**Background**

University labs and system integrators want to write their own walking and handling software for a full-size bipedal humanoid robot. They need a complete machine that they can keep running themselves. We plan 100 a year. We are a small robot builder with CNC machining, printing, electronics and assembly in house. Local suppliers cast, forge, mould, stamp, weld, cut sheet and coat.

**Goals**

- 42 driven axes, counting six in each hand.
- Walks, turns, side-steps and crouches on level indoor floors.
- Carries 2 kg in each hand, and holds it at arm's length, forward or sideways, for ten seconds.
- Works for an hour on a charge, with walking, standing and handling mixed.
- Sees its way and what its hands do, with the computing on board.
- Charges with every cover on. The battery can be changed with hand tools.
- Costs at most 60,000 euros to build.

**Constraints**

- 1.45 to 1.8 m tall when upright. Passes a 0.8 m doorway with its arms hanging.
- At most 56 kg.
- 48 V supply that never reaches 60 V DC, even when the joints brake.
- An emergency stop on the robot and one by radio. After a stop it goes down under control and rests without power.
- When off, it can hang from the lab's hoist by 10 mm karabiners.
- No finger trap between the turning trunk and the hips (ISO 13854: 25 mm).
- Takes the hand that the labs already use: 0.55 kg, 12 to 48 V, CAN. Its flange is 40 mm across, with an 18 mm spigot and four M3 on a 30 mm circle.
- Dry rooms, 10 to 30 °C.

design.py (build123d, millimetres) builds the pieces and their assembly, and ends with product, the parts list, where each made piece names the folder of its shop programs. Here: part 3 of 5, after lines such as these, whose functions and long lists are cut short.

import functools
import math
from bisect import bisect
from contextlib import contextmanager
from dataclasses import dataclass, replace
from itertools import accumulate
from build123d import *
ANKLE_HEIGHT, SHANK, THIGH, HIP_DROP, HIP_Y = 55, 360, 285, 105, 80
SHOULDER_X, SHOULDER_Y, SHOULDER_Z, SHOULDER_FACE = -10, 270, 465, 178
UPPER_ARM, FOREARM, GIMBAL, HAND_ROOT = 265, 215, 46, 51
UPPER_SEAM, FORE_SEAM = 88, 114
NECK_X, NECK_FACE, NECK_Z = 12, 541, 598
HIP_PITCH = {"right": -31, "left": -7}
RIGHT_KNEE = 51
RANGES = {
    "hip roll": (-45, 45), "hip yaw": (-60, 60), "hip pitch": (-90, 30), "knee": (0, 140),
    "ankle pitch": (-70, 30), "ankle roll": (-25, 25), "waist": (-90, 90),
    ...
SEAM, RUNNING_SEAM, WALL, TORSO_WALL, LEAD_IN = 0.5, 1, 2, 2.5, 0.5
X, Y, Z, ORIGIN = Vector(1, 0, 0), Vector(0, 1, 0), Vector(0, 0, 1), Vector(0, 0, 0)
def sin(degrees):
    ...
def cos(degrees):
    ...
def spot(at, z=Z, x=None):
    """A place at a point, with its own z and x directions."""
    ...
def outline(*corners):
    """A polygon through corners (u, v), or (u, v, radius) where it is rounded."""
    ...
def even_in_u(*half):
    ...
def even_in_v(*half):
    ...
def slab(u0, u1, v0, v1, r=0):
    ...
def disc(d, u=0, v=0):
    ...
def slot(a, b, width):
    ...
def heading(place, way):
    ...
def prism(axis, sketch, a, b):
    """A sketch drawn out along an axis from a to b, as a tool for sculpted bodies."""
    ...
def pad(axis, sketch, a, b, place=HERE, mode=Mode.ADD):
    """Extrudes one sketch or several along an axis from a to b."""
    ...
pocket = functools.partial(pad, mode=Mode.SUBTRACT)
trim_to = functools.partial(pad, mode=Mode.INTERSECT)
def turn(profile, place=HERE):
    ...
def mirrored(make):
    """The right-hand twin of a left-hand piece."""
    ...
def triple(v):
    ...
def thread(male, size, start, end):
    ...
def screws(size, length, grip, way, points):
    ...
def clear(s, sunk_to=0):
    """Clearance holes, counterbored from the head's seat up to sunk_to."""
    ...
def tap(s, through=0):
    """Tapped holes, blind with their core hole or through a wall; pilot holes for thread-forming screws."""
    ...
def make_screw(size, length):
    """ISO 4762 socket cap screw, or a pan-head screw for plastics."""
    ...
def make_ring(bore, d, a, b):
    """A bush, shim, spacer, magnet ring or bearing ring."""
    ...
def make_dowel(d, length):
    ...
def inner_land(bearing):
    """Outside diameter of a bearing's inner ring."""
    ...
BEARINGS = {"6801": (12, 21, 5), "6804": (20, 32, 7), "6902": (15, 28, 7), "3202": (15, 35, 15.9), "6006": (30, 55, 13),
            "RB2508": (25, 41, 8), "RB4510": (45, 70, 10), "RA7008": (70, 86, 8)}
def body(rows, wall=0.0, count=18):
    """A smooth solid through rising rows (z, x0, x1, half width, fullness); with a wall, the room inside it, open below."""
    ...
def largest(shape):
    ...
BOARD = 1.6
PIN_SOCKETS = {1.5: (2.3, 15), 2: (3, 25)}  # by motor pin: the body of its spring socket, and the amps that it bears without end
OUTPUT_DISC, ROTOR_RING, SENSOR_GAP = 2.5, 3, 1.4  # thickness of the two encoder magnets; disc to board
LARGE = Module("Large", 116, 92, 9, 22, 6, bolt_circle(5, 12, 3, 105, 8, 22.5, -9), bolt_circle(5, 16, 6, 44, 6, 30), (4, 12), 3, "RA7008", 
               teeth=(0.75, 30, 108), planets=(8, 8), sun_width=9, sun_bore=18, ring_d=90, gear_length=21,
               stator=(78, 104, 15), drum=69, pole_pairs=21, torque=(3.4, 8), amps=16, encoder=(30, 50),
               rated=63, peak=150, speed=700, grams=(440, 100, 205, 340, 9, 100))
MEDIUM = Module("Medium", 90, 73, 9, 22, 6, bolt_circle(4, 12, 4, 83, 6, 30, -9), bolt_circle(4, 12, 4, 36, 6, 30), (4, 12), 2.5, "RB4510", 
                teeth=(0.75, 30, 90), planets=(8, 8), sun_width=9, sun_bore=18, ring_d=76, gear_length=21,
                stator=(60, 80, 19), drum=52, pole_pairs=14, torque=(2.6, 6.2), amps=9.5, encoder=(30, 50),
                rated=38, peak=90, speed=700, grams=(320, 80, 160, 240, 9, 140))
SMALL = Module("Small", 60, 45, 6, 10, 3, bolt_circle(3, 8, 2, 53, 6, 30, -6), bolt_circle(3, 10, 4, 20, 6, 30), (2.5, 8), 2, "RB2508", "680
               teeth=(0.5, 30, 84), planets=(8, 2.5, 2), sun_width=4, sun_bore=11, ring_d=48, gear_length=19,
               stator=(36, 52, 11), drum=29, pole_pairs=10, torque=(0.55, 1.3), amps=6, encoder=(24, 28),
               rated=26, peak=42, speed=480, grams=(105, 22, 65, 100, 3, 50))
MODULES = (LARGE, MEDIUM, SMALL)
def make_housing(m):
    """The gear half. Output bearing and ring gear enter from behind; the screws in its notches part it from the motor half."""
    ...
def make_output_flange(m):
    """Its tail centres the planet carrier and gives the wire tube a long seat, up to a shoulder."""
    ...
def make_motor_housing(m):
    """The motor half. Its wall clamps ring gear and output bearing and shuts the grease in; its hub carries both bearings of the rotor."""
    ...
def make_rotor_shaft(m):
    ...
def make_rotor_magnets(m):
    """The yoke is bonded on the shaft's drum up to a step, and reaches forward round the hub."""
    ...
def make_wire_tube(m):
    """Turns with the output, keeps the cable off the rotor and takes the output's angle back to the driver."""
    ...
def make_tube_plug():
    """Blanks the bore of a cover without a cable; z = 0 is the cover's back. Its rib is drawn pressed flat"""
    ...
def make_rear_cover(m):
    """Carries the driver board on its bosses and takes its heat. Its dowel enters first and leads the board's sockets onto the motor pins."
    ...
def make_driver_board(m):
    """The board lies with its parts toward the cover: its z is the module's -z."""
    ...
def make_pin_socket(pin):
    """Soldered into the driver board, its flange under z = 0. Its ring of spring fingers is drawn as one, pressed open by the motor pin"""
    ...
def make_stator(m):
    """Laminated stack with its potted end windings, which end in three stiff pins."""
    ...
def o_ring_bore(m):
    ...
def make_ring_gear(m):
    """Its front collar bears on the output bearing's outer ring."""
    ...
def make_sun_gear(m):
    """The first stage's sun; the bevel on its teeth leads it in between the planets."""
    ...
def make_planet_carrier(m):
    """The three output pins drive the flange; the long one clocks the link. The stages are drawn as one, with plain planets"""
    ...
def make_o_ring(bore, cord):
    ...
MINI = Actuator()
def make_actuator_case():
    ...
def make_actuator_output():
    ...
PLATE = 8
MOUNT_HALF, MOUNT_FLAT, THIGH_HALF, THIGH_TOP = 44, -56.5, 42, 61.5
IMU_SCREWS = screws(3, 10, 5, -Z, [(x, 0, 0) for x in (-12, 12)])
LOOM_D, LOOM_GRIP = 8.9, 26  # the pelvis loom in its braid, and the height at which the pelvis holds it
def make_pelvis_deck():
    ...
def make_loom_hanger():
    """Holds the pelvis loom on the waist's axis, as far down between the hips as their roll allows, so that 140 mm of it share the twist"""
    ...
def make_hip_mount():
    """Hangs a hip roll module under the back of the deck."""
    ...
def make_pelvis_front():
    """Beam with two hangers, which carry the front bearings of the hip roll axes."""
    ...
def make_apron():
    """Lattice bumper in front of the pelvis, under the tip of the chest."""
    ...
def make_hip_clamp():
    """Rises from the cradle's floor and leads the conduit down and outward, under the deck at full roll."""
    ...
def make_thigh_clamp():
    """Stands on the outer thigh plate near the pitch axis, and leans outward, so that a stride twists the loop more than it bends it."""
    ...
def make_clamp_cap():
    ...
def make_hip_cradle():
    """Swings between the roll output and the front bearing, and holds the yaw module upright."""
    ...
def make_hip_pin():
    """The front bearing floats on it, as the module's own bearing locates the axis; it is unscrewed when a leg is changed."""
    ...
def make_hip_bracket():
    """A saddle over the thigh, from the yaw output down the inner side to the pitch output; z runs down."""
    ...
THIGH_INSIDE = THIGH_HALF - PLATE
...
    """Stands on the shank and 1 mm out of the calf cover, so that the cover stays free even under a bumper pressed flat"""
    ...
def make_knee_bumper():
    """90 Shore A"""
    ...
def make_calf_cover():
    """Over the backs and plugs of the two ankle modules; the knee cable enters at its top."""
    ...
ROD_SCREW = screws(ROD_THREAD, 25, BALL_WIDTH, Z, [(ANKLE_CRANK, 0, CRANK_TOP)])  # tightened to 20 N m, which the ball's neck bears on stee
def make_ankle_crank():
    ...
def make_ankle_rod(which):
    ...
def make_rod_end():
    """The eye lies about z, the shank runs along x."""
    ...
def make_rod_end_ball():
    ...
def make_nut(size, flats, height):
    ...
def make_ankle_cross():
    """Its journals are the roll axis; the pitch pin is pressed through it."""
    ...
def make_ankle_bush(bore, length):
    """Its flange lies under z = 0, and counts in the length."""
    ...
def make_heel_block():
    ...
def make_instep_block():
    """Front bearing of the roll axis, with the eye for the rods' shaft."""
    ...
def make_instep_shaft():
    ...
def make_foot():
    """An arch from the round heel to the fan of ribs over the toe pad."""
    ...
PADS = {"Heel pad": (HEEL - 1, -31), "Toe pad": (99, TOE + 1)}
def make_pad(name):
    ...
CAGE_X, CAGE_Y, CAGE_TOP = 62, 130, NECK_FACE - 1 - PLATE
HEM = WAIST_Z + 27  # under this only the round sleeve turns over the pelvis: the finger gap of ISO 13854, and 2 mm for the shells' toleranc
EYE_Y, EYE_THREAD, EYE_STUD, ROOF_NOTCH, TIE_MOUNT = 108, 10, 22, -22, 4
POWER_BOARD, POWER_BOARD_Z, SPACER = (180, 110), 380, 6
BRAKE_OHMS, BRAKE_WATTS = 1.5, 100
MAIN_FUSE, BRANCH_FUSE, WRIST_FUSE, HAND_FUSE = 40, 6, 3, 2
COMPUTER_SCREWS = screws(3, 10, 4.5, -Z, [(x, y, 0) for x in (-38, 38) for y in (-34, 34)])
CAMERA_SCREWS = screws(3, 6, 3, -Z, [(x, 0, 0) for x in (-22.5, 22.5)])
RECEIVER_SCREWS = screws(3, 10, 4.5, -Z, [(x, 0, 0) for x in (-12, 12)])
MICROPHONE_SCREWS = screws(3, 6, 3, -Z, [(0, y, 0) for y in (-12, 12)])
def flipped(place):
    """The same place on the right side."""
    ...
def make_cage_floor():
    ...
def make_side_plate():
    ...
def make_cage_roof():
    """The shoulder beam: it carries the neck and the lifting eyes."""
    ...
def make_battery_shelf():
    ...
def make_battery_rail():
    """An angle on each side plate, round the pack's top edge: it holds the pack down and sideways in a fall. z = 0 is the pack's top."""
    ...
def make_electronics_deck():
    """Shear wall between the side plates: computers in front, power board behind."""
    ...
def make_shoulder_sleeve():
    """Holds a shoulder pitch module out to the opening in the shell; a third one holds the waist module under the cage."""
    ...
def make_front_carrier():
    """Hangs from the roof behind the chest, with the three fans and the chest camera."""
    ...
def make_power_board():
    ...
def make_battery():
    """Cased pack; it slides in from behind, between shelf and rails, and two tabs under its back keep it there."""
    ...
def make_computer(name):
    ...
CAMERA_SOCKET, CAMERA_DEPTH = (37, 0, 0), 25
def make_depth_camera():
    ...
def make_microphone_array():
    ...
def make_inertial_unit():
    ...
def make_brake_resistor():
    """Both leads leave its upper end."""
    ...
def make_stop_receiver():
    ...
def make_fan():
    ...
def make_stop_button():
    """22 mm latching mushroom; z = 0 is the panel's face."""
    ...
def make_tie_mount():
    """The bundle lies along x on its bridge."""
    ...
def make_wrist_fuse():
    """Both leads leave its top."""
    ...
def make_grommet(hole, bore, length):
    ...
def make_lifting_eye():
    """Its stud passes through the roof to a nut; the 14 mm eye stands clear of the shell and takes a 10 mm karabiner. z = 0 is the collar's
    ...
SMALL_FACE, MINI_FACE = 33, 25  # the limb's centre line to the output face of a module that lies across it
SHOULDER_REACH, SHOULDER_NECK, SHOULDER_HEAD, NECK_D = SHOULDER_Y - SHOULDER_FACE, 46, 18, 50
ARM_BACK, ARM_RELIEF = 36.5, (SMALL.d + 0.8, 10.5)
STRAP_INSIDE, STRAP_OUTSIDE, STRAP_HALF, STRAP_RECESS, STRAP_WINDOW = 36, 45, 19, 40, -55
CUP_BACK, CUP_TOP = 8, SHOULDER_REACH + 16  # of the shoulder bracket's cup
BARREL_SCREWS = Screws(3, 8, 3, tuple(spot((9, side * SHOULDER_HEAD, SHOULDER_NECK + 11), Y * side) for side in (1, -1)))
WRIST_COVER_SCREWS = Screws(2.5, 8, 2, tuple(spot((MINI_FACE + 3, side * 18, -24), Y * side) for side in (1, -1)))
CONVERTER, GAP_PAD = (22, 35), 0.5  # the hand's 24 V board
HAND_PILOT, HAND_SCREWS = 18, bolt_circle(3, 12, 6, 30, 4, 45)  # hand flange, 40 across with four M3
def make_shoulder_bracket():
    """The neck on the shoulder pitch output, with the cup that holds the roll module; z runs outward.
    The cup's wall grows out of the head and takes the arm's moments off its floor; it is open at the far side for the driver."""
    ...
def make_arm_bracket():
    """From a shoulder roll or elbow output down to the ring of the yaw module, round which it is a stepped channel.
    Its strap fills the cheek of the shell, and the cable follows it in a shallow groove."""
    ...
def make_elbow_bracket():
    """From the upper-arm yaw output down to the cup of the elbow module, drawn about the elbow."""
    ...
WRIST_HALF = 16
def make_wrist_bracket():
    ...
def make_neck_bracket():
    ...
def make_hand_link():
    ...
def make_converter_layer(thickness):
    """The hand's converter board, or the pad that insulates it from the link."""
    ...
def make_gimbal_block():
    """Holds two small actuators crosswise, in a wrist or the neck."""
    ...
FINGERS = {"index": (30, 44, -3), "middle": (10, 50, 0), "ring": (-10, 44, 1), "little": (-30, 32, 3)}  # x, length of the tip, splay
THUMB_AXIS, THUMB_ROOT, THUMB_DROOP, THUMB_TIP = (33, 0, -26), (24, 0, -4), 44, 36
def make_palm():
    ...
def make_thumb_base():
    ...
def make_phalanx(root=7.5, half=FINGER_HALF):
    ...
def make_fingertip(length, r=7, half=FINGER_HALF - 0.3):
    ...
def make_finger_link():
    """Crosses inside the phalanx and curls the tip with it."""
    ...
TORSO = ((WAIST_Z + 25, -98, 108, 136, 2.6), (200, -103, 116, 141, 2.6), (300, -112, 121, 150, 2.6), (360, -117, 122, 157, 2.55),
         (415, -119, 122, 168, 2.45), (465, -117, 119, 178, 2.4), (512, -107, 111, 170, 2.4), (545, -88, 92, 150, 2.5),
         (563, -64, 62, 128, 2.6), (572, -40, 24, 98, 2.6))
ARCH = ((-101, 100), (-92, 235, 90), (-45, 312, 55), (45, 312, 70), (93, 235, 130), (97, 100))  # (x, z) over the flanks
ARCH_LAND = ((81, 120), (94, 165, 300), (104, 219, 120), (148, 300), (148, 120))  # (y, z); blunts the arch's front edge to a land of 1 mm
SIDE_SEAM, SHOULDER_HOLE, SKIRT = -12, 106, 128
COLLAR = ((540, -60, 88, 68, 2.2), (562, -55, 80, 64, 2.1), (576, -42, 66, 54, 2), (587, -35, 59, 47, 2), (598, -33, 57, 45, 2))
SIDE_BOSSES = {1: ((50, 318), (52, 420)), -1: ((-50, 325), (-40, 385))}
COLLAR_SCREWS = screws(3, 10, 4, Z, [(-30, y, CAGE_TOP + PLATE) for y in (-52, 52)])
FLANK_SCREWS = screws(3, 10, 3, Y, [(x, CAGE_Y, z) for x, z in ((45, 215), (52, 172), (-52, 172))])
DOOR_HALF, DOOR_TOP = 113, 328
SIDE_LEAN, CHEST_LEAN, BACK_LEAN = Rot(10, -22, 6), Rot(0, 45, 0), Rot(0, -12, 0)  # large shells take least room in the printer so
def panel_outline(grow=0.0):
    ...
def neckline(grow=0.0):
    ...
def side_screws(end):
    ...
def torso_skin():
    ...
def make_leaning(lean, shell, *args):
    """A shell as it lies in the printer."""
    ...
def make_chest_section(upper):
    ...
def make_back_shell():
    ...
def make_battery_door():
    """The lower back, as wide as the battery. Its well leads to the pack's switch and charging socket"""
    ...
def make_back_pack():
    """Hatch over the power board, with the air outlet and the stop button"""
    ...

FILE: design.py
@functools.cache
def make_side_shell(end):
    with BuildPart() as part:
        quarter = torso_skin() & prism("x", slab(20, 220, SKIRT, 600), SIDE_SEAM + end * SEAM / 2, end * 200)
        quarter = quarter - prism("x", panel_outline(SEAM), -200, 200) - prism("y", outline(*ARCH), 0, 220)
        add(largest(quarter - prism("x", outline(*ARCH_LAND) if end > 0 else slab(0, DOOR_HALF + SEAM, 80, DOOR_TOP + SEAM), end * 200, 0)))
        add([prism("y", disc(11, x, z), CAGE_Y, 200) & body(TORSO, TORSO_WALL / 2, 24) for x, z in SIDE_BOSSES[end]])
        pocket("y", disc(SHOULDER_HOLE, SHOULDER_X, SHOULDER_Z), CAGE_Y, 220)
        clear(side_screws(end), 60)
    return part.part


def make_collar():
    with BuildPart() as part:
        deck = body(TORSO, count=24) & prism("z", neckline(), CAGE_TOP, 620)
        add(largest(deck + body(COLLAR, count=10) - body(TORSO, TORSO_WALL, 24) - body(COLLAR, TORSO_WALL, 10)))
        pad("z", [disc(10, p.position.X, p.position.Y) for p in COLLAR_SCREWS.places], CAGE_TOP + PLATE, TORSO[-1][0] - 1)
        clear(COLLAR_SCREWS, 60)
    return part.part


@functools.cache
def make_flank_cover():
    """The boxy side under the arch, over the side plate and the battery."""
    def edge(inset):
        return outline((inset - 82, HEM + inset, 8 - inset), (84 - inset, HEM + inset, 8 - inset), (80 - inset, 232, 100),
                       (38, 301 - inset, 55), (-38, 301 - inset, 45), (inset - 80, 232, 70))
    face = CAGE_Y + 7
    with BuildPart() as part:
        pad("y", edge(0), CAGE_Y - 20, face)
        chamfer(part.faces().sort_by(Axis.Y)[-1].edges(), 2)
        pocket("y", edge(TORSO_WALL), CAGE_Y - 20, face - TORSO_WALL)
        pocket("y", slab(-CAGE_X - 1, CAGE_X + 1, 90, 320), CAGE_Y - 20, CAGE_Y + SEAM)
        pad("x", slab(30, CAGE_Y - 19, HEM + 8, 196, 1), 80.5, 83)
        pad("y", [disc(11, p.position.X, p.position.Z) for p in FLANK_SCREWS.places], CAGE_Y, face - 1)
        clear(FLANK_SCREWS, 10)
    return part.part


# ---------------------------------------------------------------- head
HEAD = ((609, 10, 111, 22, 2.6), (620, -12, 115, 42, 2.9), (640, -24, 118, 58, 3.1), (665, -32, 121, 70, 3.2), (700, -38, 124, 79, 3.2),
        (740, -41, 127, 83, 3.1), (775, -42, 122, 79, 2.9), (800, -33, 105, 65, 2.6), (817, -8, 79, 42, 2.3), (825, 24, 48, 12, 2))
HEAD_FRAME, CROWN_WALL, CEILING_Z = 13, 4, 746
BROW_LEDGE = (20, 54)  # the crown's hollow dips between these x, so that the ledge over each side opening ends 2 mm thick
HEAD_TIE_Z = 700  # slot for the cable tie
FACE_OPENING = ((30, 621, 28), (62, 700, 120), (63, 789, 46))  # (y, z)
SIDE_OPENING = ((10, 655, 26), (93, 648, 8), (92, 742, 44), (-8, 768, 12), (-6, 700, 80))  # (x, z)
REAR_OPENING = ((22, 672, 12), (36, 744, 12))  # (y, z)
THROAT = ((-60, 590), (94, 590), (94, 623, 8), (30, 632, 60), (-60, 633))  # (x, z)
TRIMS = {"head trim": ((99, 667), (110, 667), (111, 700), (108, 781, 62), (-22, 805), (-52, 785), (97, 753, 48), (98, 700)),
         "chin trim": ((100, 626), (108, 626), (109, 654), (99, 654))}  # (x, z); the jaw bar runs between them
TRIM_FROM, TRIM_DEPTH = 34, 1.6
CHIN_LAND = ((30, 624), (40, 640), (48, 656), (30, 656))  # (y, z); blunts the chin trim's front edge where it lies in its recess
HEAD_FACE = spot((NECK_X - MINI_FACE, 0, NECK_Z + GIMBAL), -X, Z)
CEILING_SCREWS = screws(2.9, 9.5, 3, -Z, [(x, y, CEILING_Z + 3) for x, y in ((-23, 0), (100, 54), (100, -54))])
HEAD_CAMERA, LENS_SLOT = spot((86, 0, 764), X, Y), (32, 21)  # the slot clears a view of 87 x 58 degrees from each lens
MICROPHONE = spot((35, 0, CEILING_Z), -Z, X)


def trim_band(name, side):
    return prism("y", outline(*TRIMS[name]), side * TRIM_FROM, side * 100)


def make_helmet():
    """An open frame: crown, face ring, two rear pillars and the jaw bars."""
    with BuildPart() as part:
        add(body(HEAD))
        add([trim_band(name, side) - body(HEAD, TRIM_DEPTH) for name in TRIMS for side in (1, -1)], mode=Mode.SUBTRACT)
        bosses = [prism("z", disc(16, p.position.X, p.position.Y), CEILING_Z, CEILING_Z + 15) for p in CEILING_SCREWS.places]
        crown = body(HEAD, CROWN_WALL) & (prism("z", disc(300), CEILING_Z + 8, 900) + prism("z", slab(*BROW_LEDGE, -100, 100), CEILING_Z, 800))
        nape = prism("x", disc(30, 0, NECK_Z + GIMBAL), -60, NECK_X - MINI_FACE)
        add((body(HEAD, HEAD_FRAME) + crown).cut(nape, *bosses), mode=Mode.SUBTRACT)
        pocket("z", slab(NECK_X - MINI_FACE, 60, -35, 35, 6), 600, NECK_Z + GIMBAL + 4)
        pocket("x", disc(MINI.d + 6, 0, NECK_Z + GIMBAL), NECK_X - MINI_FACE, 0)
        pocket("y", [outline(*SIDE_OPENING), outline(*THROAT)], -100, 100)
        add(prism("x", even_in_u(*FACE_OPENING), 88, 140).cut(*bosses[1:]), mode=Mode.SUBTRACT)
        pocket("x", [even_in_u(*REAR_OPENING), slab(-32, -30, HEAD_TIE_Z - 3, HEAD_TIE_Z + 3)], -60, 0)
        pocket("x", disc(MINI.pilot + 0.3, 0, NECK_Z + GIMBAL), -60, 0)
        clear(MINI.output.at(HEAD_FACE), 40)
        tap(CEILING_SCREWS)
        pocket("z", [disc(16.6, p.position.X, p.position.Y) for p in CEILING_SCREWS.places], CEILING_Z - 1, CEILING_Z + 3)
    return part.part


@functools.cache
def make_trim(name):
    with BuildPart() as part:
        add((body(HEAD, -0.4) & trim_band(name, 1)) - body(HEAD, TRIM_DEPTH - 0.08))
        pocket("x", even_in_u(*FACE_OPENING), 96, 140)
        if name == "chin trim":
            pocket("x", outline(*CHIN_LAND), 96, 140)
    return part.part


def make_visor():
    """Gloss panel in the brow. The depth camera looks out through its open slot, whose rim reaches back to the camera's face."""
    (x, _, z), (half, height) = HEAD_CAMERA.position, LENS_SLOT
    with BuildPart() as part:
        add((body(HEAD, 1) & prism("x", even_in_u(*FACE_OPENING), 96, 140)) - body(HEAD, 3))
        trim_to("z", disc(400), CEILING_Z - 2, 800)
        add(prism("x", slot((-half, z), (half, z), height + 3), x + CAMERA_DEPTH + SEAM, 140) & body(HEAD, 2))
        pocket("x", slot((-half, z), (half, z), height), x, 140)
    return part.part


def make_head_ceiling():
    """Closes the crown from below and carries camera and microphones."""
    with BuildPart() as part:
        pad("z", even_in_v((-27, 28, 22), (4, 58, 30), (106, 58, 5), (107, 40, 10)), CEILING_Z, CEILING_Z + 3)
        pad("x", slab(-30, 30, CEILING_Z, 772, 2), 83, 86)
        pocket("z", slot((-13, -14), (-13, -24), 14), CEILING_Z, CEILING_Z + 3)
        clear(CEILING_SCREWS)
        clear(CAMERA_SCREWS.at(HEAD_CAMERA))
        clear(MICROPHONE_SCREWS.at(MICROPHONE))
    return part.part


# ---------------------------------------------------------------- arm shells
# Each is drawn about its joint: x along the axis toward the module's output, a fork's sleeve toward -z, the upper sleeve toward +z.
@dataclass(frozen=True)
class Fork:
    cheek: float  # half the width over the cheeks, without the caps
    radius: float
    cap: float
    gap: float  # half the width between the cheeks
    crotch: float
    sleeve: tuple  # rows from the seam up to the axis
    tie: tuple  # (y, z) of the screws between the halves
    studs: tuple  # the three screws into the bracket
    scoop: bool = False
    notch: float = 0  # x of the notches that take the thin lips off the wells of the screws between the halves
    ribs: tuple = ()  # x, half width, bottom and top of two ribs that straddle the bracket

    @property
    def rows(self):
        crown = [(self.radius * sin(a), self.cheek * (1 - sin(a) ** 4.5) ** (1 / 4.5), self.radius * cos(a)) for a in (0, 25, 45, 62, 74, 82)]
        return (*((z, -x, x, y, n) for z, x, y, n in self.sleeve), *((z, -x, x, y, 3.6) for z, x, y in crown))

    @property
    def tie_screws(self):
        return screws(2.2, 9.5, 3.5, X, [(0, side * self.tie[0], self.tie[1]) for side in (1, -1)])

    @property
    def stud_screws(self):
        return screws(3, 8, 2, X, self.studs)


ARM_STUDS = ((ARM_BACK, 0, -78), *((STRAP_OUTSIDE, y, -17) for y in (-13, 13)))
WRIST_STUDS = ((MINI_FACE + 6, 0, -52), *((MINI_FACE + 6, y, -38) for y in (-11.5, 11.5)))
SHOULDER_FORK = Fork(56, 38, 56, 36, 50, ((-UPPER_SEAM, 42, 42, 2), (-68, 44, 41, 2.3), (-42, 51, 38, 3.1), (-20, 55, 38, 3.6)), (34, -76), ARM_STUDS)
ELBOW_FORK = Fork(52, 37, 58, 36, 44, ((-FORE_SEAM, 40, 40, 2), (-85, 41, 40, 2.1), (-60, 44, 38, 2.6), (-25, 51, 37, 3.5)), (34, -108), ARM_STUDS, True, notch=16.5)
WRIST_FORK = Fork(46, 27, 42, 36, 30, ((FORE_SEAM + RUNNING_SEAM - FOREARM, 40, 40, 2), (-64, 40, 40, 2), (-38, 42, 33, 2.7), (-16, 45, 28, 3.4)), (30, -52), WRIST_STUDS,
                  ribs=(MINI_FACE + 1, WRIST_HALF + 0.15, -64, -35))
UPPER_SLEEVE = ((8, -34.6, 34.6, 34, 4), (40, -34.6, 34.6, 36, 4), (70, -35, 35, 38, 3.2), (115, -40, 40, 40.5, 2.1), (UPPER_ARM - UPPER_SEAM - RUNNING_SEAM, -42, 42, 42, 2))
SLEEVE_EDGE = ((-50, 26), (-5, 74, 90), (50, 96))  # (y, z) between sleeve and elbow cover
BARREL_D, BARREL_HALF = 72, 35
SCOOP = 20  # half the angle that is left between upper arm and forearm at full bend
SLEEVE_SCREWS = screws(3, 8, 2, X, [(SMALL_FACE - 1, 0, z) for z in (88, 102)])
ELBOW_COVER_SCREW = screws(3, 8, 1.5, X, [(SMALL_FACE - 1, 0, 62)])
ELBOW_TIE_SCREWS = screws(2.2, 9.5, 3.5, X, [(0, -18, 40), (0, 17, 69)])


def scoop(way, half, inset=0.0):
    """The wedge in front of the elbow, on the upper arm (way 1) or the forearm (way -1)."""
    y = -1 - inset
    return prism("x", outline((y, 0), (y + 150 * sin(SCOOP), way * 150 * cos(SCOOP)), (80, 0)), -half, half)


def tie_bosses(s):
    return [prism("x", disc(7, p.position.Y, p.position.Z), -60, 60) for p in s.places]


@functools.cache
def fork_shell(f):
    outside, room = body(f.rows), body(f.rows, WALL)
    seats = [prism("x", disc(9, y, z), x, 60) for x, y, z in f.studs]
    if f.ribs:
        x, half, bottom, top = f.ribs
        seats += [prism("x", slab(*sorted((side * half, side * (half + 2.5))), bottom, top), x, 60) for side in (1, -1)]
        seats += [prism("x", slab(*sorted((y, math.copysign(half + 1, y))), z - 3, z + 2), x, 60) for x, y, z in f.studs if y]
    if f.scoop:
        outside, room = outside - scoop(-1, f.gap), room - (scoop(-1, f.gap + WALL, WALL) & prism("z", disc(200), -200, 4 - f.crotch))
    with BuildPart() as part:
        add(outside)
        turn([(0, -f.cheek - 1), (f.cap, -f.cheek - 1, 1.5), (f.cap, f.cheek + 1, 1.5), (0, f.cheek + 1)], spot(ORIGIN, X))
        add(room.cut(*tie_bosses(f.tie_screws), *seats), mode=Mode.SUBTRACT)
        pocket("y", slab(-f.gap, f.gap, -f.crotch, 80, f.crotch / 3), -60, 60)
        if f.scoop:
            pocket("x", outline((0, -f.crotch - 8), (16.5, -f.crotch - 8), (STRAP_HALF + 1, 6 - f.crotch), (0, 6 - f.crotch)), 0, f.gap + WALL + SEAM)  # lets the bracket by
            pocket("x", slab(0, STRAP_HALF, -f.crotch - 8, -f.crotch), 0, f.gap)  # the scoop's wall ends square
    return part.part


def shell_half(side, ties, stud):
    """Keeps the half on the output's side (1), which takes all the screws, or the plain one (-1)."""
    trim_to("x", disc(600), 0, side * 100)
    if side > 0:
        clear(ties, 60)
        clear(stud, 30)
    else:
        tap(ties)


@functools.cache
def make_fork_half(f, side):
    whole = fork_shell(f)
    with BuildPart() as part:
        add(whole)
        shell_half(side, f.tie_screws, f.stud_screws)
        if f.notch and side > 0:
            for way in (1, -1):
                pocket("y", slot((f.notch, f.tie[1]), (f.cheek, f.tie[1]), 3.6), way * f.tie[0], way * 60)
    return part.part

@functools.cache
def upper_arm_shell():
    studs = [prism("x", disc(10, 0, p.position.Z), p.position.X, 60) for p in SLEEVE_SCREWS.places + ELBOW_COVER_SCREW.places]
    room = body(UPPER_SLEEVE, WALL, 12) - scoop(1, 60, WALL) + prism("x", disc(BARREL_D - 2 * WALL), -60, 60)
    with BuildPart() as part:
        add(body(UPPER_SLEEVE, count=12) - scoop(1, 60))
        pad("x", disc(BARREL_D), -BARREL_HALF, BARREL_HALF)
        add(room.cut(*tie_bosses(ELBOW_TIE_SCREWS), *studs), mode=Mode.SUBTRACT)
    return part.part


def above_sleeve_edge(lift):
    return outline(*((c[0], c[1] + lift, *c[2:]) for c in SLEEVE_EDGE), (50, 200), (-50, 200))


@functools.cache
def make_upper_sleeve():
    whole = upper_arm_shell()
    with BuildPart() as part:
        add(whole)
        trim_to("x", above_sleeve_edge(SEAM), -60, 60)
        clear(SLEEVE_SCREWS, 30)
    return part.part


@functools.cache
def make_elbow_cover(side):
    whole = upper_arm_shell()
    with BuildPart() as part:
        add(whole)
        pocket("x", above_sleeve_edge(0), -60, 60)
        shell_half(side, ELBOW_TIE_SCREWS, ELBOW_COVER_SCREW)
    return part.part


def make_shoulder_barrel():
    """C-shaped cover of the shoulder roll module, in the shoulder bracket's frame."""
    with BuildPart() as part:
        pad("x", [disc(BARREL_D, 0, SHOULDER_REACH), slab(-SHOULDER_HEAD - 3, SHOULDER_HEAD + 3, SHOULDER_NECK + SEAM, SHOULDER_REACH, 1)], -BARREL_HALF, BARREL_HALF)
        pocket("x", [disc(BARREL_D - 2 * WALL, 0, SHOULDER_REACH), slab(-SHOULDER_HEAD, SHOULDER_HEAD, 0, SHOULDER_REACH)], -60, 60)
        pocket("x", slab(-SHOULDER_HEAD - 1, SHOULDER_HEAD + 1, SHOULDER_REACH - 31, SHOULDER_REACH), CUP_BACK - 1, 60)
        pocket("x", slab(-13, 13, SHOULDER_REACH, SHOULDER_REACH + BARREL_D) - disc(BARREL_D - 1, 0, SHOULDER_REACH), -7, 7)  # field for a label
        clear(BARREL_SCREWS)
    return part.part


def make_shoulder_cuff():
    """Blends the shoulder bracket's neck into the pitch module."""
    with BuildPart() as part:
        turn([(68, 0.5), (72, 0.5), (72, 3), (60, 13), (NECK_D + 2.6, 28), (NECK_D + 0.2, 28), (NECK_D + 0.2, 20), (56, 12)])
    return part.part


def make_wrist_cover():
    """Tray over the hand link, the hand's converter and its cables."""
    def edge(inset):
        return outline((inset - 23, SEAM + inset - HAND_ROOT, 6), (23 - inset, SEAM + inset - HAND_ROOT, 6), (24 - inset, 18.5 - inset, 16 - inset), (inset - 24, 18.5 - inset, 16 - inset))
    top = MINI_FACE + 17
    with BuildPart() as part:
        pad("x", edge(0), MINI_FACE + 1, top)
        fillet(part.faces().sort_by(Axis.X)[-1].edges(), 4)
        pocket("x", edge(WALL), MINI_FACE, top - WALL)
        pocket("x", slab(-18.5, 18.5, -60, 0), MINI_FACE, MINI_FACE + 6.3)
        pocket("x", disc(3.5, 0, -17), top - WALL, top)
        pocket("x", slab(-10, 10, -22, -8, 1), top - WALL, top - 1.3)  # over the converter's inlet
        for place in WRIST_COVER_SCREWS.places:
            pad("z", disc(8), 0, 5, place)
        clear(WRIST_COVER_SCREWS, 20)
    return part.part


# ---------------------------------------------------------------- the list of pieces
PIECES, MAKERS = {}, {}
BLACK_ALLOY, BARE_ALLOY = ("aluminium 7075-T6", "#1c1d20 anodised aluminium"), ("aluminium 7075-T6", "aluminium")
CAGE_ALLOY, STEEL = ("aluminium 6061-T6", "#1c1d20 anodised aluminium"), ("alloy steel 42CrMo4", "blackened steel")
SILVER_SHELL, BLACK_SHELL, NYLON = ("PA12", "#c9cbcf paint"), ("PA12", "#1d1e21 paint"), ("PA12", "#2a2b2e plastic")
BRIGHT_STEEL = ("alloy steel 42CrMo4", "zinc steel")
RUBBER = ("rubber NBR", "black rubber")
MAGNET = "steel"  # NdFeB on a steel yoke in the rotors, ferrite in the encoders
HAND = "dexterous hand with 6 linear servo actuators, 12 to 48 V, CAN (RH56 type), "


def made(name, stuff, make, *args):
    PIECES[name] = {"folder": name.lower().replace(" ", "_"), "material": stuff[0], "finish": stuff[1]}
    MAKERS[name] = functools.partial(make, *args)


def handed(name, stuff, make, *args):
    made("Left " + name, stuff, make, *args)
    made("Right " + name, stuff, mirrored, functools.partial(make, *args))


def bought(name, what, make, *args, **more):
    PIECES[name], MAKERS[name] = {"bought": what, **more}, functools.partial(make, *args)
    return name


def bought_bearing(code, what, grams=None):
    bore, d, width = BEARINGS[code]
    for ring, share, sizes in (("inner", 0.35, (bore, inner_land(code))), ("outer", 0.65, (inner_land(code) + 0.4, d))):
        more = {"grams": round(share * grams, 1), "material": "bearing steel 100Cr6"} if grams else {}
        bought(f"Bearing {code} {ring} ring", what, make_ring, *sizes, 0, width, **more)


def list_module_pieces(m):
    n, (stator, magnets, ring, carrier, sun, roller) = m.name, m.grams
    motor = f"frameless brushless motor {m.stator[1]} x {m.stator[2]} with plug pins, {2 * m.pole_pairs} poles, 48 V, {m.torque[0]} N m rated, {m.torque[1]} N m peak"
    reducer = f"{m.stages}-stage planetary reducer set {m.ring_d} mm, module {m.teeth[0]}, {m.teeth[1]} and {m.teeth[2]} teeth, {m.ratio}:1, hollow suns"
    gear, (disc_d, ring_bore) = {"material": "case-hardening steel 16MnCr5", "finish": "steel"}, m.encoder
    made(n + " housing", BLACK_ALLOY, make_housing, m)
    made(n + " output flange", BARE_ALLOY, make_output_flange, m)
    made(n + " motor housing", BLACK_ALLOY, make_motor_housing, m)
    made(n + " rotor shaft", BARE_ALLOY, make_rotor_shaft, m)
    made(n + " rear cover", BLACK_ALLOY, make_rear_cover, m)
    made(n + " driver board", ("FR4", "black plastic"), make_driver_board, m)
    made(n + " wire tube", ("aluminium 6061-T6", "aluminium"), make_wire_tube, m)
    bought(n + " stator", motor, make_stator, m, grams=stator, material="electrical steel M270-35A", finish="copper")
    bought(n + " rotor magnets", motor, make_rotor_magnets, m, grams=magnets, material=MAGNET, finish="steel")
    bought(n + " ring gear", reducer, make_ring_gear, m, grams=ring, **gear)
    bought(n + " planet carrier", reducer, make_planet_carrier, m, grams=carrier, threads=m.carrier_screws.threads, **gear)
    bought(n + " sun gear", reducer, make_sun_gear, m, grams=sun, **gear)
    bought(n + " gearbox seal", f"ORING {o_ring_bore(m)}x1", make_o_ring, o_ring_bore(m), 1, material="rubber NBR")
    amps = PIN_SOCKETS[m.lead_d][1]
    bought(m.lead_socket, f"solder-in pin receptacle with spring fingers, for a {m.lead_d} mm pin, {amps} A, {2 * amps} A for 2 s", make_pin_socket, m.lead_d,
           grams=0.1, material="brass C360", finish="brass")
    bought_bearing(m.roller, f"crossed roller bearing {m.roller} UU, sealed", roller)
    bought(f"Encoder disc {disc_d} mm", f"two-track nonius encoder magnet on a steel hub, {disc_d} x {m.tube[1]} x {OUTPUT_DISC}", make_ring,
           m.tube[1] - 0.04, disc_d, 0, OUTPUT_DISC, grams=round((disc_d ** 2 - m.tube[1] ** 2) * 0.012), material=MAGNET, finish="blackened steel")
    bought(f"Encoder ring {2 * m.pole_pairs} poles", f"bonded ferrite encoder ring magnet {ring_bore + 6} x {ring_bore} x {ROTOR_RING}, {2 * m.pole_pairs} poles on its face", make_ring,
           ring_bore, ring_bore + 6, 0, ROTOR_RING, grams=round((ring_bore + 3) * 0.11), material=MAGNET, finish="blackened steel")


for size in MODULES:
    list_module_pieces(size)
for number in ("6801", "6804", "6902"):
    bought_bearing(number, "BEARING " + number)
bought_bearing("3202", "double-row angular contact ball bearing 3202 2RS, 15 x 35 x 15.9, C0 6.8 kN", 66)
bought_bearing("6006", "ball bearing 6006 2RS, 30 x 55 x 13", 116)

made("Pelvis deck", BLACK_ALLOY, make_pelvis_deck)
made("Pelvis front", BLACK_ALLOY, make_pelvis_front)
made("Apron", BLACK_SHELL, make_apron)
made("Loom hanger", NYLON, make_loom_hanger)
made("Hip clamp", NYLON, make_hip_clamp)
made("Thigh clamp", NYLON, make_thigh_clamp)
made("Clamp cap", NYLON, make_clamp_cap)
made("Hip mount", BLACK_ALLOY, make_hip_mount)
made("Hip cradle", BLACK_ALLOY, make_hip_cradle)
made("Hip pin", BRIGHT_STEEL, make_hip_pin)
made("Hip bracket", BLACK_ALLOY, make_hip_bracket)
handed("inner thigh plate", BLACK_ALLOY, make_inner_thigh_plate)
handed("outer thigh plate", BLACK_ALLOY, make_outer_thigh_plate)
made("Thigh post", BLACK_ALLOY, make_thigh_post)
made("Thigh block", BLACK_ALLOY, make_thigh_block)
handed("thigh guard", BLACK_SHELL, make_thigh_guard)
made("Knee crank", BLACK_ALLOY, make_knee_crank)
made("Knee coupler", BLACK_ALLOY, make_knee_coupler)
made("Knee pin", STEEL, make_knee_pin)
made("Knee spacer", BARE_ALLOY, make_knee_spacer)
made("Knee cap", STEEL, make_knee_cap)
made("Shank", BLACK_ALLOY, make_shank)
made("Knee stop", BLACK_ALLOY, make_knee_stop)
made("Knee bumper", RUBBER, make_knee_bumper)
made("Calf cover", BLACK_SHELL, make_calf_cover)
made("Ankle crank", STEEL, make_ankle_crank)
made("Upper ankle rod", BLACK_ALLOY, make_ankle_rod, "upper")
made("Lower ankle rod", BLACK_ALLOY, make_ankle_rod, "lower")
made("Ankle cross", STEEL, make_ankle_cross)
made("Heel block", BLACK_ALLOY, make_heel_block)
made("Instep block", BLACK_ALLOY, make_instep_block)
made("Instep shaft", STEEL, make_instep_shaft)
made("Foot", BLACK_ALLOY, make_foot)
for sole in PADS:
    made(sole, RUBBER, make_pad, sole)
made("Cage floor", CAGE_ALLOY, make_cage_floor)
handed("side plate", CAGE_ALLOY, make_side_plate)
made("Cage roof", CAGE_ALLOY, make_cage_roof)
made("Battery shelf", CAGE_ALLOY, make_battery_shelf)
made("Battery rail", CAGE_ALLOY, make_battery_rail)
made("Electronics deck", CAGE_ALLOY, make_electronics_deck)
made("Shoulder sleeve", BLACK_ALLOY, make_shoulder_sleeve)
made("Front carrier", NYLON, make_front_carrier)
made("Power board", ("FR4", "green plastic"), make_power_board)
made("Upper chest shell", SILVER_SHELL, make_leaning, CHEST_LEAN, make_chest_section, True)
made("Lower chest shell", SILVER_SHELL, make_chest_section, False)
made("Back shell", SILVER_SHELL, make_leaning, BACK_LEAN, make_back_shell)
made("Battery door", BLACK_SHELL, make_battery_door)
made("Back pack", BLACK_SHELL, make_back_pack)
handed("front side shell", BLACK_SHELL, make_leaning, SIDE_LEAN, make_side_shell, 1)
handed("rear side shell", BLACK_SHELL, make_side_shell, -1)
handed("flank cover", BLACK_SHELL, make_flank_cover)
made("Collar", BLACK_SHELL, make_collar)
made("Shoulder bracket", BLACK_ALLOY, make_shoulder_bracket)
made("Shoulder cuff", BLACK_SHELL, make_shoulder_cuff)
made("Shoulder barrel", BLACK_SHELL, make_shoulder_barrel)
made("Arm bracket", BLACK_ALLOY, make_arm_bracket)
made("Elbow bracket", BLACK_ALLOY, make_elbow_bracket)
made("Wrist bracket", BLACK_ALLOY, make_wrist_bracket)
made("Neck bracket", BLACK_ALLOY, make_neck_bracket)
made("Hand link", BARE_ALLOY, make_hand_link)
made("Hand converter", ("FR4", "green plastic"), make_converter_layer, BOARD)
handed("gimbal block", BLACK_ALLOY, make_gimbal_block)
made("Rear shoulder shell", SILVER_SHELL, make_fork_half, SHOULDER_FORK, 1)
made("Front shoulder shell", SILVER_SHELL, make_fork_half, SHOULDER_FORK, -1)
handed("upper arm sleeve", SILVER_SHELL, make_upper_sleeve)
handed("inner elbow cover", BLACK_SHELL, make_elbow_cover, 1)
handed("outer elbow cover", BLACK_SHELL, make_elbow_cover, -1)
handed("inner forearm shell", SILVER_SHELL, make_fork_half, ELBOW_FORK, 1)
handed("outer forearm shell", SILVER_SHELL, make_fork_half, ELBOW_FORK, -1)
made("Rear wrist shell", SILVER_SHELL, make_fork_half, WRIST_FORK, 1)
made("Front wrist shell", SILVER_SHELL, make_fork_half, WRIST_FORK, -1)
made("Wrist cover", SILVER_SHELL, make_wrist_cover)
made("Helmet", BLACK_SHELL, make_helmet)
for band in TRIMS:
    handed(band, SILVER_SHELL, make_trim, band)
made("Visor", ("resin", "#0d0e12 plastic"), make_visor)
made("Head ceiling", NYLON, make_head_ceiling)

ACTUATOR = f"hollow-shaft servo actuator {MINI.d} x {MINI.length}, strain wave size 11, 100:1, 24 to 60 V, CAN, {MINI.rated} N m rated, {MINI.peak} N m peak"
CASED = {"material": "aluminium", "finish": "#202124 paint"}
GREY = {"material": "aluminium", "finish": "#5d6063 paint"}
bought("Actuator case", ACTUATOR, make_actuator_case, grams=235, threads=MINI.mount.threads, **CASED)
bought("Actuator output", ACTUATOR, make_actuator_output, grams=32, threads=MINI.output.threads, material="steel", finish="steel")
bought("Rod end", "male rod end M8, bore 8, high misalignment", make_rod_end, grams=22, material="steel", finish="blackened steel",
       threads=[thread(True, ROD_THREAD, (16, 0, 0), (ROD_END + 12, 0, 0))])
bought("Rod end ball", "male rod end M8, bore 8, high misalignment", make_rod_end_ball, grams=16, material="steel", finish="steel")
bought("Lock nut", "ISO4035 M8", make_nut, ROD_THREAD, 13, 4)
bought("Coupler bush", "PTFE-lined wrapped bush 12 x 14 x 10", make_ring, CRANK_PIN + 0.04, COUPLER_EYE + 0.05, -COUPLER_HALF, COUPLER_HALF, grams=3.2, material="phosphor bronze")
bought("Lever pin", "ISO2338 12x28", make_dowel, CRANK_PIN, 28)
bought("Ankle pin", "ISO2338 10x36", make_dowel, JOURNAL, 36)
bought("Knee shim", "shim ring 15 x 19 x 1", make_ring, 15.1, 19, 0, 1, grams=0.8, material="steel")
bought("Pitch bush", "PTFE-lined flanged bush 10 x 12 x 7, flange 18 x 1", make_ankle_bush, JOURNAL + 0.05, 7, grams=3, material="phosphor bronze")
bought("Roll bush", "PTFE-lined flanged bush 10 x 12 x 12, flange 18 x 1", make_ankle_bush, JOURNAL + 0.02, 12, grams=4.3, material="phosphor bronze")
bought("Tube plug", f"ribbed blanking plug for a {MEDIUM.tube[0]} mm bore", make_tube_plug, grams=0.5, material="HDPE", finish="black plastic")
bought("Tie mount", "bonded cable tie mount 8 x 6", make_tie_mount, grams=0.2, material="PA6", finish="black plastic")
bought("Knee grommet", "strain relief grommet for a 10 mm hole", make_grommet, 10, 7.6, 8, grams=0.6, material="rubber EPDM", finish="black rubber")
bought("Waist grommet", f"strain relief grommet for a {MEDIUM.tube[0]} mm hole", make_grommet, MEDIUM.tube[0], LOOM_D, WALL, grams=0.5, material="rubber EPDM", finish="black rubber")
bought("Module grommet", "strain relief grommet for a 6 mm hole", make_grommet, SMALL.tube[0], 2.5, WALL, grams=0.2, material="rubber EPDM", finish="black rubber")
bought("Wrist fuse", f"encapsulated fuse {WRIST_FUSE} A 125 V, with flying leads", make_wrist_fuse, grams=0.6, material="PA6", finish="black plastic")
bought("Converter pad", "die-cut insulating thermal pad 35 x 22 x 0.5", make_converter_layer, GAP_PAD, grams=0.8, material="silicone", finish="grey rubber")
bought("Board spacer", "nylon spacer 3.2 x 6 x 6", make_ring, 3.2, 6, 0, SPACER, grams=0.15, material="PA6", finish="white plastic")
bought("Battery", "lithium-ion battery 48 V 15 Ah, with BMS protection, thermistor, 60 A fuse, switch and charging socket", make_battery, grams=4900, **CASED)
bought("Motion computer", "fanless mini PC, Core i7, 12 V 35 W", make_computer, "Motion computer", grams=620, threads=COMPUTER_SCREWS.threads, **CASED)
bought("Vision computer", "embedded AI computer, 275 TOPS, 12 V 50 W", make_computer, "Vision computer", grams=850, threads=COMPUTER_SCREWS.threads, **CASED)
bought("Depth camera", "stereo depth camera 90 x 25 x 25, USB-C, 5 V 2 W", make_depth_camera, grams=75, threads=CAMERA_SCREWS.threads, **CASED)
bought("Microphone array", "round microphone array, USB-C, 5 V 0.5 W", make_microphone_array, grams=25, threads=MICROPHONE_SCREWS.threads, **CASED)
bought("Inertial unit", "inertial measurement unit, CAN, 12 V 0.5 W", make_inertial_unit, grams=35, threads=IMU_SCREWS.threads, **CASED)
bought("Fan", "fan 40 x 10, 12 V 1 W", make_fan, grams=14, material="PBT-GF30", finish="black plastic")
bought("Stop button", "latching emergency stop button 22 mm, 2 NC, 48 V 3 A", make_stop_button, grams=38, material="PA6", finish="#c0281e plastic",
       threads=[thread(True, 22, ORIGIN, (0, 0, -30))])
bought("Button nut", "ring nut M22 x 1", make_ring, 22, 28, -5, 0, grams=1.5, material="PA6", finish="black plastic", threads=[thread(False, 22, ORIGIN, (0, 0, -5))])
bought("Lifting eye", "long-neck forged lifting eye M10, 230 kg", make_lifting_eye, grams=62, material="steel", finish="zinc steel", threads=[thread(True, EYE_THREAD, ORIGIN, (0, 0, -EYE_STUD))])
bought("Eye nut", "ISO4032 M10", make_nut, EYE_THREAD, 16, 8.4)
bought("Brake resistor", f"aluminium-housed brake resistor {BRAKE_OHMS} ohm, {BRAKE_WATTS} W and 2000 J a pulse, with flying leads", make_brake_resistor, grams=115, material="aluminium", finish="brass")
bought("Stop receiver", "radio emergency stop receiver, 2 NC contacts, 12 V 0.5 W", make_stop_receiver, grams=25, threads=RECEIVER_SCREWS.threads, material="PA6", finish="black plastic")
for hand in ("Left", "Right"):
    def own(make, hand=hand):
        return (make,) if hand == "Left" else (mirrored, make)
    unit = HAND + hand.lower()
    bought(hand + " palm", unit, *own(make_palm), grams=400, threads=HAND_SCREWS.threads, **GREY)
    bought(hand + " thumb base", unit, *own(make_thumb_base), grams=45, **GREY)
    bought(hand + " phalanx", unit, make_phalanx, grams=9, **GREY)
    bought(hand + " finger link", unit, *own(make_finger_link), grams=2, material="steel", finish="steel")
    bought(hand + " thumb", unit, make_phalanx, 12.5, 11, grams=20, **GREY)
    bought(hand + " thumb tip", unit, *own(functools.partial(make_fingertip, THUMB_TIP, 8.5, 9)), grams=10, **GREY)
    for tip in sorted({f[1] for f in FINGERS.values()}):
        bought(f"{hand} fingertip {tip} mm", unit, *own(functools.partial(make_fingertip, tip)), grams=8, **GREY)


# ---------------------------------------------------------------- putting it together
PLACES, BODIES, JOINTS, JOINS, STOPS, LOOPS, COUPLES, DRIVES, TOOLS, HARNESSES = {}, {}, [], [], [], [], [], [], [], []
BENCHES = [[]]  # the order of assembly, and the steps of each group that is being built aside
SIDES = {"left": 1, "right": -1}


@dataclass(frozen=True)
class Link:
    """A body with a frame on it. On the right side all places and points are given as for the left."""
    body: str
    frame: Location
    side: str = ""

    def named(self, name):
        return f"{self.side} {name}".strip()

    def own(self, piece):
        return self.named(piece).capitalize()

    def local(self, v):
        v = Vector(v)
        return Vector(v.X, -v.Y, v.Z) if self.side == "right" else v

    def at(self, place):
        return replace(self, frame=self.frame * (flipped(place) if self.side == "right" else place))

    def point(self, *p):
        return triple((self.frame * Pos(self.local(Vector(*p)))).position)

    def way(self, v):
        return triple(heading(self.frame, self.local(v)))

    def hinge(self, name, moves, at, axis, angle=0, limits=None, kind="hinge"):
        """The next link, turned by angle from upright; limits count from upright too."""
        pivot = self.at(Pos(at))
        joint = {"name": self.named(name), "type": kind, "on": self.body, "moves": self.named(moves), "at": pivot.point(ORIGIN),
                 "axis": pivot.way(axis * SIDES.get(self.side, 1))}
        if limits := limits or RANGES.get(name):
            joint["range"] = limits if kind == "ball" else [round(limit - angle, 2) for limit in limits]
        JOINTS.append(joint)
        return replace(pivot.at(Location(ORIGIN, axis, angle)), body=joint["moves"])

    def carry(self, piece):
        """A copy of the piece in this frame."""
        PLACES.setdefault(piece, []).append(self.frame)
        copy = f"{piece}-{len(PLACES[piece])}"
        BODIES.setdefault(self.body, []).append(copy)
        return copy

    def step(self, copies, *moves):
        """A step of the order; moves lead from the place outward."""
        way = {"path": [self.way(m) for m in moves]} if moves else {}
        if len(moves) == 1:
            way = {"from": self.way(moves[0].normalized()), "travel": round(moves[0].length, 1)}
        BENCHES[-1].append({"put": list(copies), **way})
        return copies

    def put(self, piece, *moves, press=None, glue=None):
        copy, = self.step([self.carry(piece)], *moves)
        JOINS.extend([copy, other, how] for other, how in ((press, "press"), (glue, "glue")) if other)
        return copy

    def put_upright(self, piece, lean, move):
        """Puts a piece that is drawn leaning."""
        return self.step([self.at(lean.inverse()).carry(piece)], move)[0]

    def screw(self, s, well=0):
        if s.forming:
            name = bought(f"Tapping screw {s.size}x{s.length}", f"TAPPING {s.size}x{s.length}", make_screw, s.size, s.length)
        else:
            name = bought(f"Screw M{s.size}x{s.length}", f"ISO4762 M{s.size}x{s.length}", make_screw, s.size, s.length, finish="blackened steel")
        batches = {}
        for k, p in enumerate(s.places):
            batches.setdefault(k if well else tuple(triple(heading(p, Z))), []).append(p)
        for batch in batches.values():
            self.step([self.at(p * Pos(0, 0, s.grip)).carry(name) for p in batch], heading(batch[0], Z) * (s.length + s.size + 1 + well))

    def dowel(self, pins, piece, how="press"):
        name = bought(f"Dowel {pins.d}x{pins.length}", f"ISO2338 {pins.d}x{pins.length}", make_dowel, pins.d, pins.length)
        for p in pins.places:
            self.at(p * Pos(0, 0, -pins.length / 2)).put(name, Z * pins.length, **{how: piece})

    @contextmanager
    def group(self, name, *moves):
        """What is put inside is built aside, and then comes in as one."""
        BENCHES.append([])
        yield
        steps = BENCHES.pop()
        BENCHES[-1].append({"group": self.named(name), "steps": steps})
        self.step(["@" + self.named(name)], *moves)

    def bearing(self, code, inner, move, housing=None):
        """A bearing that stands on z = 0 of this frame, its outer ring on this body and bonded into the housing; gives both rings."""
        rings = self.step([self.carry(f"Bearing {code} outer ring"), replace(self, body=inner.body).carry(f"Bearing {code} inner ring")], move)
        if housing:
            JOINS.append([rings[0], housing, "glue"])
        return rings


@dataclass(frozen=True)
class Drive:
    """A fitted module or actuator: the frame of its housing, the copy that has its sockets, and the grommet in its back."""
    size: object
    case: Link
    sockets: str
    grommet: str = None


def build_motor(m, name, case, rotor):
    """The motor half, which runs on the bench by itself: bearings and sun go on in plain view."""
    n, code = m.name, m.rotor_bearing
    housing = case.put(n + " motor housing")
    case.dowel(m.cover_dowel, housing, "glue")
    with case.group(name + " rotor", Z * -45):
        shaft = rotor.put(n + " rotor shaft")
        _, rear = case.at(Pos(0, 0, -m.journal_back)).bearing(code, rotor, Z * 30, housing)
    _, front = case.at(Pos(0, 0, -m.gear_back - BEARINGS[code][2])).bearing(code, rotor, Z * 20, housing)
    sun = rotor.put(n + " sun gear", Z * 12, glue=shaft)
    stator, magnets = case.step([case.carry(n + " stator"), rotor.carry(n + " rotor magnets")], Z * -35)
    JOINS.extend([[front, shaft, "press"], [rear, shaft, "press"], [stator, housing, "glue"], [magnets, shaft, "glue"]])
    rotor.at(Pos(0, 0, -m.stack_back - ROTOR_RING)).put(f"Encoder ring {2 * m.pole_pairs} poles", Z * -15, glue=shaft)
    return sun, stator, magnets


def fit_module(m, joint, case, output, *moves, turns=None, rating=None, insert=None):
    """Builds a joint module aside and brings it in. case and output are its frames on the two links; turns is the hinge of its output;
    rating is what differs at the joint from the module's own; insert is the plug or grommet in its cover's bore."""
    n, name = m.name, turns or joint
    hinge = next(j for j in JOINTS if j["name"] == case.named(name))
    sense = round(Vector(hinge["axis"]).dot(Vector(case.way(Z)))) * SIDES.get(case.side, 1) * (1 if hinge["on"] == case.body else -1)
    rotor = case.hinge(name + " rotor", name + " rotor", (0, 0, -m.gear_back - 2), Z * sense).at(Pos(0, 0, m.gear_back + 2))
    with case.group(name + " module", *moves):
        flange = output.put(n + " output flange")
        tube = output.put(n + " wire tube", Z * -20, glue=flange)
        case.at(Pos(0, 0, -m.gear_front)).bearing(m.roller, output, Z * -m.length)
        _, carrier = case.step([case.carry(n + " ring gear"), output.carry(n + " planet carrier")], Z * (-m.length - 5))
        JOINS.append([carrier, flange, "glue"])  # retaining compound, on the drive pins only
        output.screw(m.carrier_screws)
        case.put(n + " housing", Z * m.length)
        case.at(Pos(0, 0, 0.4 - m.gear_back)).put(n + " gearbox seal", Z * -45)
        with case.group(name + " motor", Z * -60):
            sun, stator, magnets = build_motor(m, name, case, rotor)
        case.screw(m.housing_screws)
        output.at(Pos(0, 0, SENSOR_GAP - m.board)).put(f"Encoder disc {m.encoder[0]} mm", Z * -20, press=tube)
        with case.group(name + " driver", Z * -25):
            cover = case.put(n + " rear cover")
            card = case.at(spot((0, 0, -m.board), -Z, X))
            with card.group(name + " driver board", Z * -20):
                board = card.put(n + " driver board")
                sockets = card.step([replace(card, side="").at(Pos(x, y, 0)).carry(m.lead_socket) for x, y in m.lead_holes], Z * -6)
                JOINS.extend([copy, board, "solder"] for copy in sockets)
            case.screw(m.board_screws)
        case.screw(m.cover_screws)
        inserted = insert and case.at(spot((0, 0, -m.length), -Z)).put(insert, Z * 10, press=cover)
    DRIVES.append({"joint": case.named(joint), "by": [stator, magnets], "rated": m.rated, "peak": m.peak, "speed": m.speed, "brake": False, **(rating or {})})
    COUPLES.append({"follows": case.named(name + " rotor"), "drive": case.named(name), "ratio": m.ratio, "between": [sun, carrier], "unit": True})
    return Drive(m, case, board, inserted)


def fit_actuator(joint, case, output):
    """Slides a small actuator into its plate from behind and screws it there."""
    parts = case.step([case.carry("Actuator case"), output.carry("Actuator output")], Z * -50)
    case.screw(MINI.mount)
    DRIVES.append({"joint": case.named(joint), "by": parts, "rated": MINI.rated, "peak": MINI.peak, "speed": MINI.speed, "brake": False})
    return Drive(MINI, case, parts[0])


LEG_HEIGHT = THIGH * cos(HIP_PITCH["right"]) + SHANK * cos(HIP_PITCH["right"] + RIGHT_KNEE)
HIP_HEIGHT = ANKLE_HEIGHT + LEG_HEIGHT + HIP_DROP
BALL_Z, BALL_Y = CRANK_TOP + BALL_WIDTH / 2, (INSTEP_SHAFT + BALL_WIDTH) / 2


def knee_angle(side):
    """The bend at which that foot stands on the floor."""
    return math.degrees(math.acos((LEG_HEIGHT - THIGH * cos(HIP_PITCH[side])) / SHANK)) - HIP_PITCH[side]


def ankle_linkage(which, pitch):
    """For a level foot at that pitch: the crank's angle and the two ball centres, in the shank's frame."""
    z, side = ANKLE_MOTORS[which]
    low = (Pos(0, 0, -SHANK) * Rot(0, pitch, 0) * Pos(INSTEP[0], side * BALL_Y, INSTEP[1])).position
    under, over = -80, 80
    for _ in range(40):
        lift = (under + over) / 2
        high = Vector(ANKLE_FACE + BALL_Z, side * ANKLE_CRANK * cos(lift), z + ANKLE_CRANK * sin(lift))
        under, over = (lift, over) if (high - low).length < RODS[which] else (under, lift)
    return side * lift, high, low


@dataclass(frozen=True)
class Unhanded(Link):
    """A link below the knee, where both legs are alike and nothing is mirrored."""
    leg: str = ""

    def named(self, name):
        return f"{self.leg} {name}"


def build_foot(cross, foot):
    frame = foot.put("Foot")
    for name in PADS:
        foot.at(Pos(0, 0, -ANKLE_HEIGHT)).put(name, Z * -10, glue=frame)
    with foot.group("ankle joint", Z * 30):
        centre = cross.at(spot(ORIGIN, X, -Z)).put("Ankle cross")
        for end, name in ((-1, "Heel block"), (1, "Instep block")):
            with foot.group(name.lower(), X * end * 15):
                block = foot.put(name)
                foot.at(spot((end * BLOCK_GAP, 0, 0), X * end)).put("Roll bush", Z * -15, press=block)
                if end > 0:
                    foot.at(spot((INSTEP[0], 0, INSTEP[1]), Y)).put("Instep shaft", Z * 35, press=block)
    foot.screw(HEEL_BLOCK_SCREWS)
    foot.screw(TOE_BLOCK_SCREWS)
    return centre

def build_ankle_rod(which, shank, crank, foot, high, low):
    side, along = ANKLE_MOTORS[which][1], (low - high).normalized()
    swing = {"tilt": [-90, 90], "lean": [-90, 90], "turn": [-30, 30]}  # an eye turns freely about its bolt and tilts 30 across it
    rod = replace(shank, body=replace(shank, body=crank.body).hinge(which + " ankle rod", which + " ankle rod", high, along, limits=swing, kind="ball").body)
    LOOPS.append({"between": [rod.body, foot.body], "type": "ball", "at": shank.point(low), "axis": foot.way(Y)})
    with shank.group(which + " ankle rod", Vector(12, side * 12, 9)):
        rod.at(spot((high + low) / 2, along)).put(which.capitalize() + " ankle rod")
        for centre, inward, bolt, owner in ((high, along, X, crank), (low, -along, Y, foot)):
            with shank.group(f"{which} rod end on the {owner.body}", inward * -14):
                eye = rod.at(spot(centre, bolt - inward * bolt.dot(inward), inward)).carry("Rod end")
                shank.step([eye, replace(shank, body=owner.body).at(spot(centre, bolt)).carry("Rod end ball")])
                rod.at(spot(centre + inward * ROD_END, -inward)).put("Lock nut", Z * -16)
    crank.screw(ROD_SCREW)
    foot.screw(screws(ROD_THREAD, ROD_SCREW.length, BALL_WIDTH, Y * side, [(INSTEP[0], side * INSTEP_SHAFT / 2, INSTEP[1])]))


def build_shank(shank, thigh, coupler, knee_crank, pitch):
    cross = shank.hinge("ankle pitch", "ankle cross", (0, 0, -SHANK), Y, pitch)
    foot = cross.hinge("ankle roll", "foot", ORIGIN, X)
    strut, drives = shank.put("Shank"), []
    for side in (1, -1):
        replace(shank, body=thigh.body).at(spot(ORIGIN, Y * side)).put("Knee spacer", Z * 36)
        shank.at(spot((0, side * SHANK_HALF, 0), Y * -side)).bearing(KNEE_BEARING, thigh, Z * -20, strut)
        shank.at(spot((0, side * FORK_GAP, -SHANK), Y * side, Z)).put("Pitch bush", Z * -10, X * -25, press=strut)
    with shank.group("knee coupler", Z * 40):
        bar = coupler.put("Knee coupler")
        for x in (0, COUPLER):
            coupler.at(Pos(x, 0, 0)).put("Coupler bush", Z * 12, press=bar)
    shank.at(spot((LEVER[0], -14, LEVER[1]), Y)).put("Lever pin", Z * 32, press=strut)
    knee_crank.at(Pos(CRANK, 0, CRANK_MIDDLE - 14)).put("Lever pin", Z * 45, press=knee_crank.put("Knee crank", X * -40))
    with shank.group("foot", Z * -45):
        centre = build_foot(cross, foot)
    cross.at(spot((0, -18, 0), Y)).put("Ankle pin", Z * 40, press=centre)
    # Both modules work in pitch and in roll; each is listed under one of them, with the torque of the pair on a level foot
    for which, joint, other, lever in (("upper", "ankle pitch", "ankle roll", math.hypot(*INSTEP)), ("lower", "ankle roll", "ankle pitch", BALL_Y)):
        (z, side), (angle, high, low), gain = ANKLE_MOTORS[which], ankle_linkage(which, pitch), lever / ANKLE_CRANK
        crank = shank.hinge(which + " ankle crank", which + " ankle crank", (ANKLE_FACE, 0, z), X, angle, (-75, 75)).at(spot(ORIGIN, X, Y * side))
        shared = {"with": shank.named(other), "rated": int(2 * gain * SMALL.rated), "peak": int(2 * gain * SMALL.peak), "speed": int(SMALL.speed / gain)}
        drives.append(fit_module(SMALL, joint, shank.at(ankle_seat(which)), crank, Z * -60, turns=which + " ankle crank", rating=shared))
        drives[-1].case.screw(SMALL.mount)
        crank.put("Ankle crank", Z * 5)
        crank.screw(SMALL.output)
        drives.append((which, shank, crank, foot, high, low))
    for linkage in drives[1::2]:
        build_ankle_rod(*linkage)
    return drives[::2], strut


def build_thigh(thigh, hip_output):
    knee = knee_angle(thigh.side)
    link = thigh.hinge("knee", "shank", (0, 0, -THIGH), Y, knee)
    shank = Unhanded(link.body, link.frame, leg=thigh.side)
    crank = thigh.hinge("knee crank", "knee crank", KNEE_SEAT.position, Y, knee, RANGES["knee"]).at(spot(ORIGIN, -Y, (LEVER[0], 0, LEVER[1])))
    throw = Vector(sin(CRANK_LEAD + knee), 0, cos(CRANK_LEAD + knee)) * CRANK
    pin = Vector(KNEE_MOTOR[0], 0, KNEE_MOTOR[1]) + throw
    coupler = replace(thigh, body=crank.body).hinge("knee coupler", "knee coupler", pin, Y).at(spot(ORIGIN, Y, throw - Z * THIGH - pin))
    LOOPS.append({"between": [coupler.body, shank.body], "at": thigh.point(throw - Z * THIGH), "axis": thigh.way(Y)})

    thigh.put(thigh.own("outer thigh plate"))
    knee_drive = fit_module(LARGE, "knee", thigh.at(KNEE_SEAT), crank, Z * -20, turns="knee crank")
    knee_drive.case.screw(LARGE.mount)
    axle = thigh.at(KNEE_AXLE)
    axle.put("Knee pin", Z * 90)
    axle.screw(KNEE_FLANGE_SCREWS)
    axle.at(Pos(0, 0, SHANK_HALF)).put("Knee shim", Z * -80)
    with thigh.group("shank", Y * -100):
        ankle_drives, strut = build_shank(shank, thigh, coupler, crank, -knee - HIP_PITCH[thigh.side])
    crank.screw(LARGE.output, well=50)
    axle.at(Pos(0, 0, -THIGH_INSIDE)).put("Knee shim", Z * -12)
    thigh.put(thigh.own("thigh guard"), X * 70)
    thigh.step([thigh.at(spot((x, 0, z), Y)).carry("Thigh post") for x, z in POSTS], Y * -75)
    with thigh.group("thigh block", Y * -80):
        block = thigh.put("Thigh block")
        for side in (1, -1):
            thigh.dowel(block_dowel(side), block)
    thigh.screw(post_screws(1))
    with thigh.group("hip pitch side", Y * -80):
        plate = thigh.put(thigh.own("inner thigh plate"))
        thigh.at(KNEE_SEAT * Pos(0, 0, CRANK_SHOULDER)).bearing("6006", crank, Z * -15, plate)
        ties = thigh_ties(thigh, plate)
        pitch_drive = fit_module(LARGE, "hip pitch", thigh.at(HIP_PITCH_SEAT), hip_output, Z * -20)
        pitch_drive.case.screw(LARGE.mount)
    thigh.screw(post_screws(-1))
    axle.at(spot((0, 0, -THIGH_HALF), -Z)).put("Knee cap", Z * 10)
    axle.screw(KNEE_SCREW)
    for side in (1, -1):
        thigh.screw(guard_screw(side))
    wire_thigh(thigh, shank, knee_drive, pitch_drive, *ankle_drives, ties, strut)
    shank.put("Calf cover", X * -25)
    shank.screw(CALF_SCREWS)
    for place in STOP_SEATS:
        bumper = shank.at(place * Pos(0, 0, STOP_HEIGHT)).put("Knee bumper", Z * 5, glue=shank.at(place).put("Knee stop", Z * 30, glue=strut))
    STOPS.append({"joint": thigh.named("knee"), "at": round(RANGES["knee"][1] - knee, 2), "between": [bumper, block]})
    return knee_drive
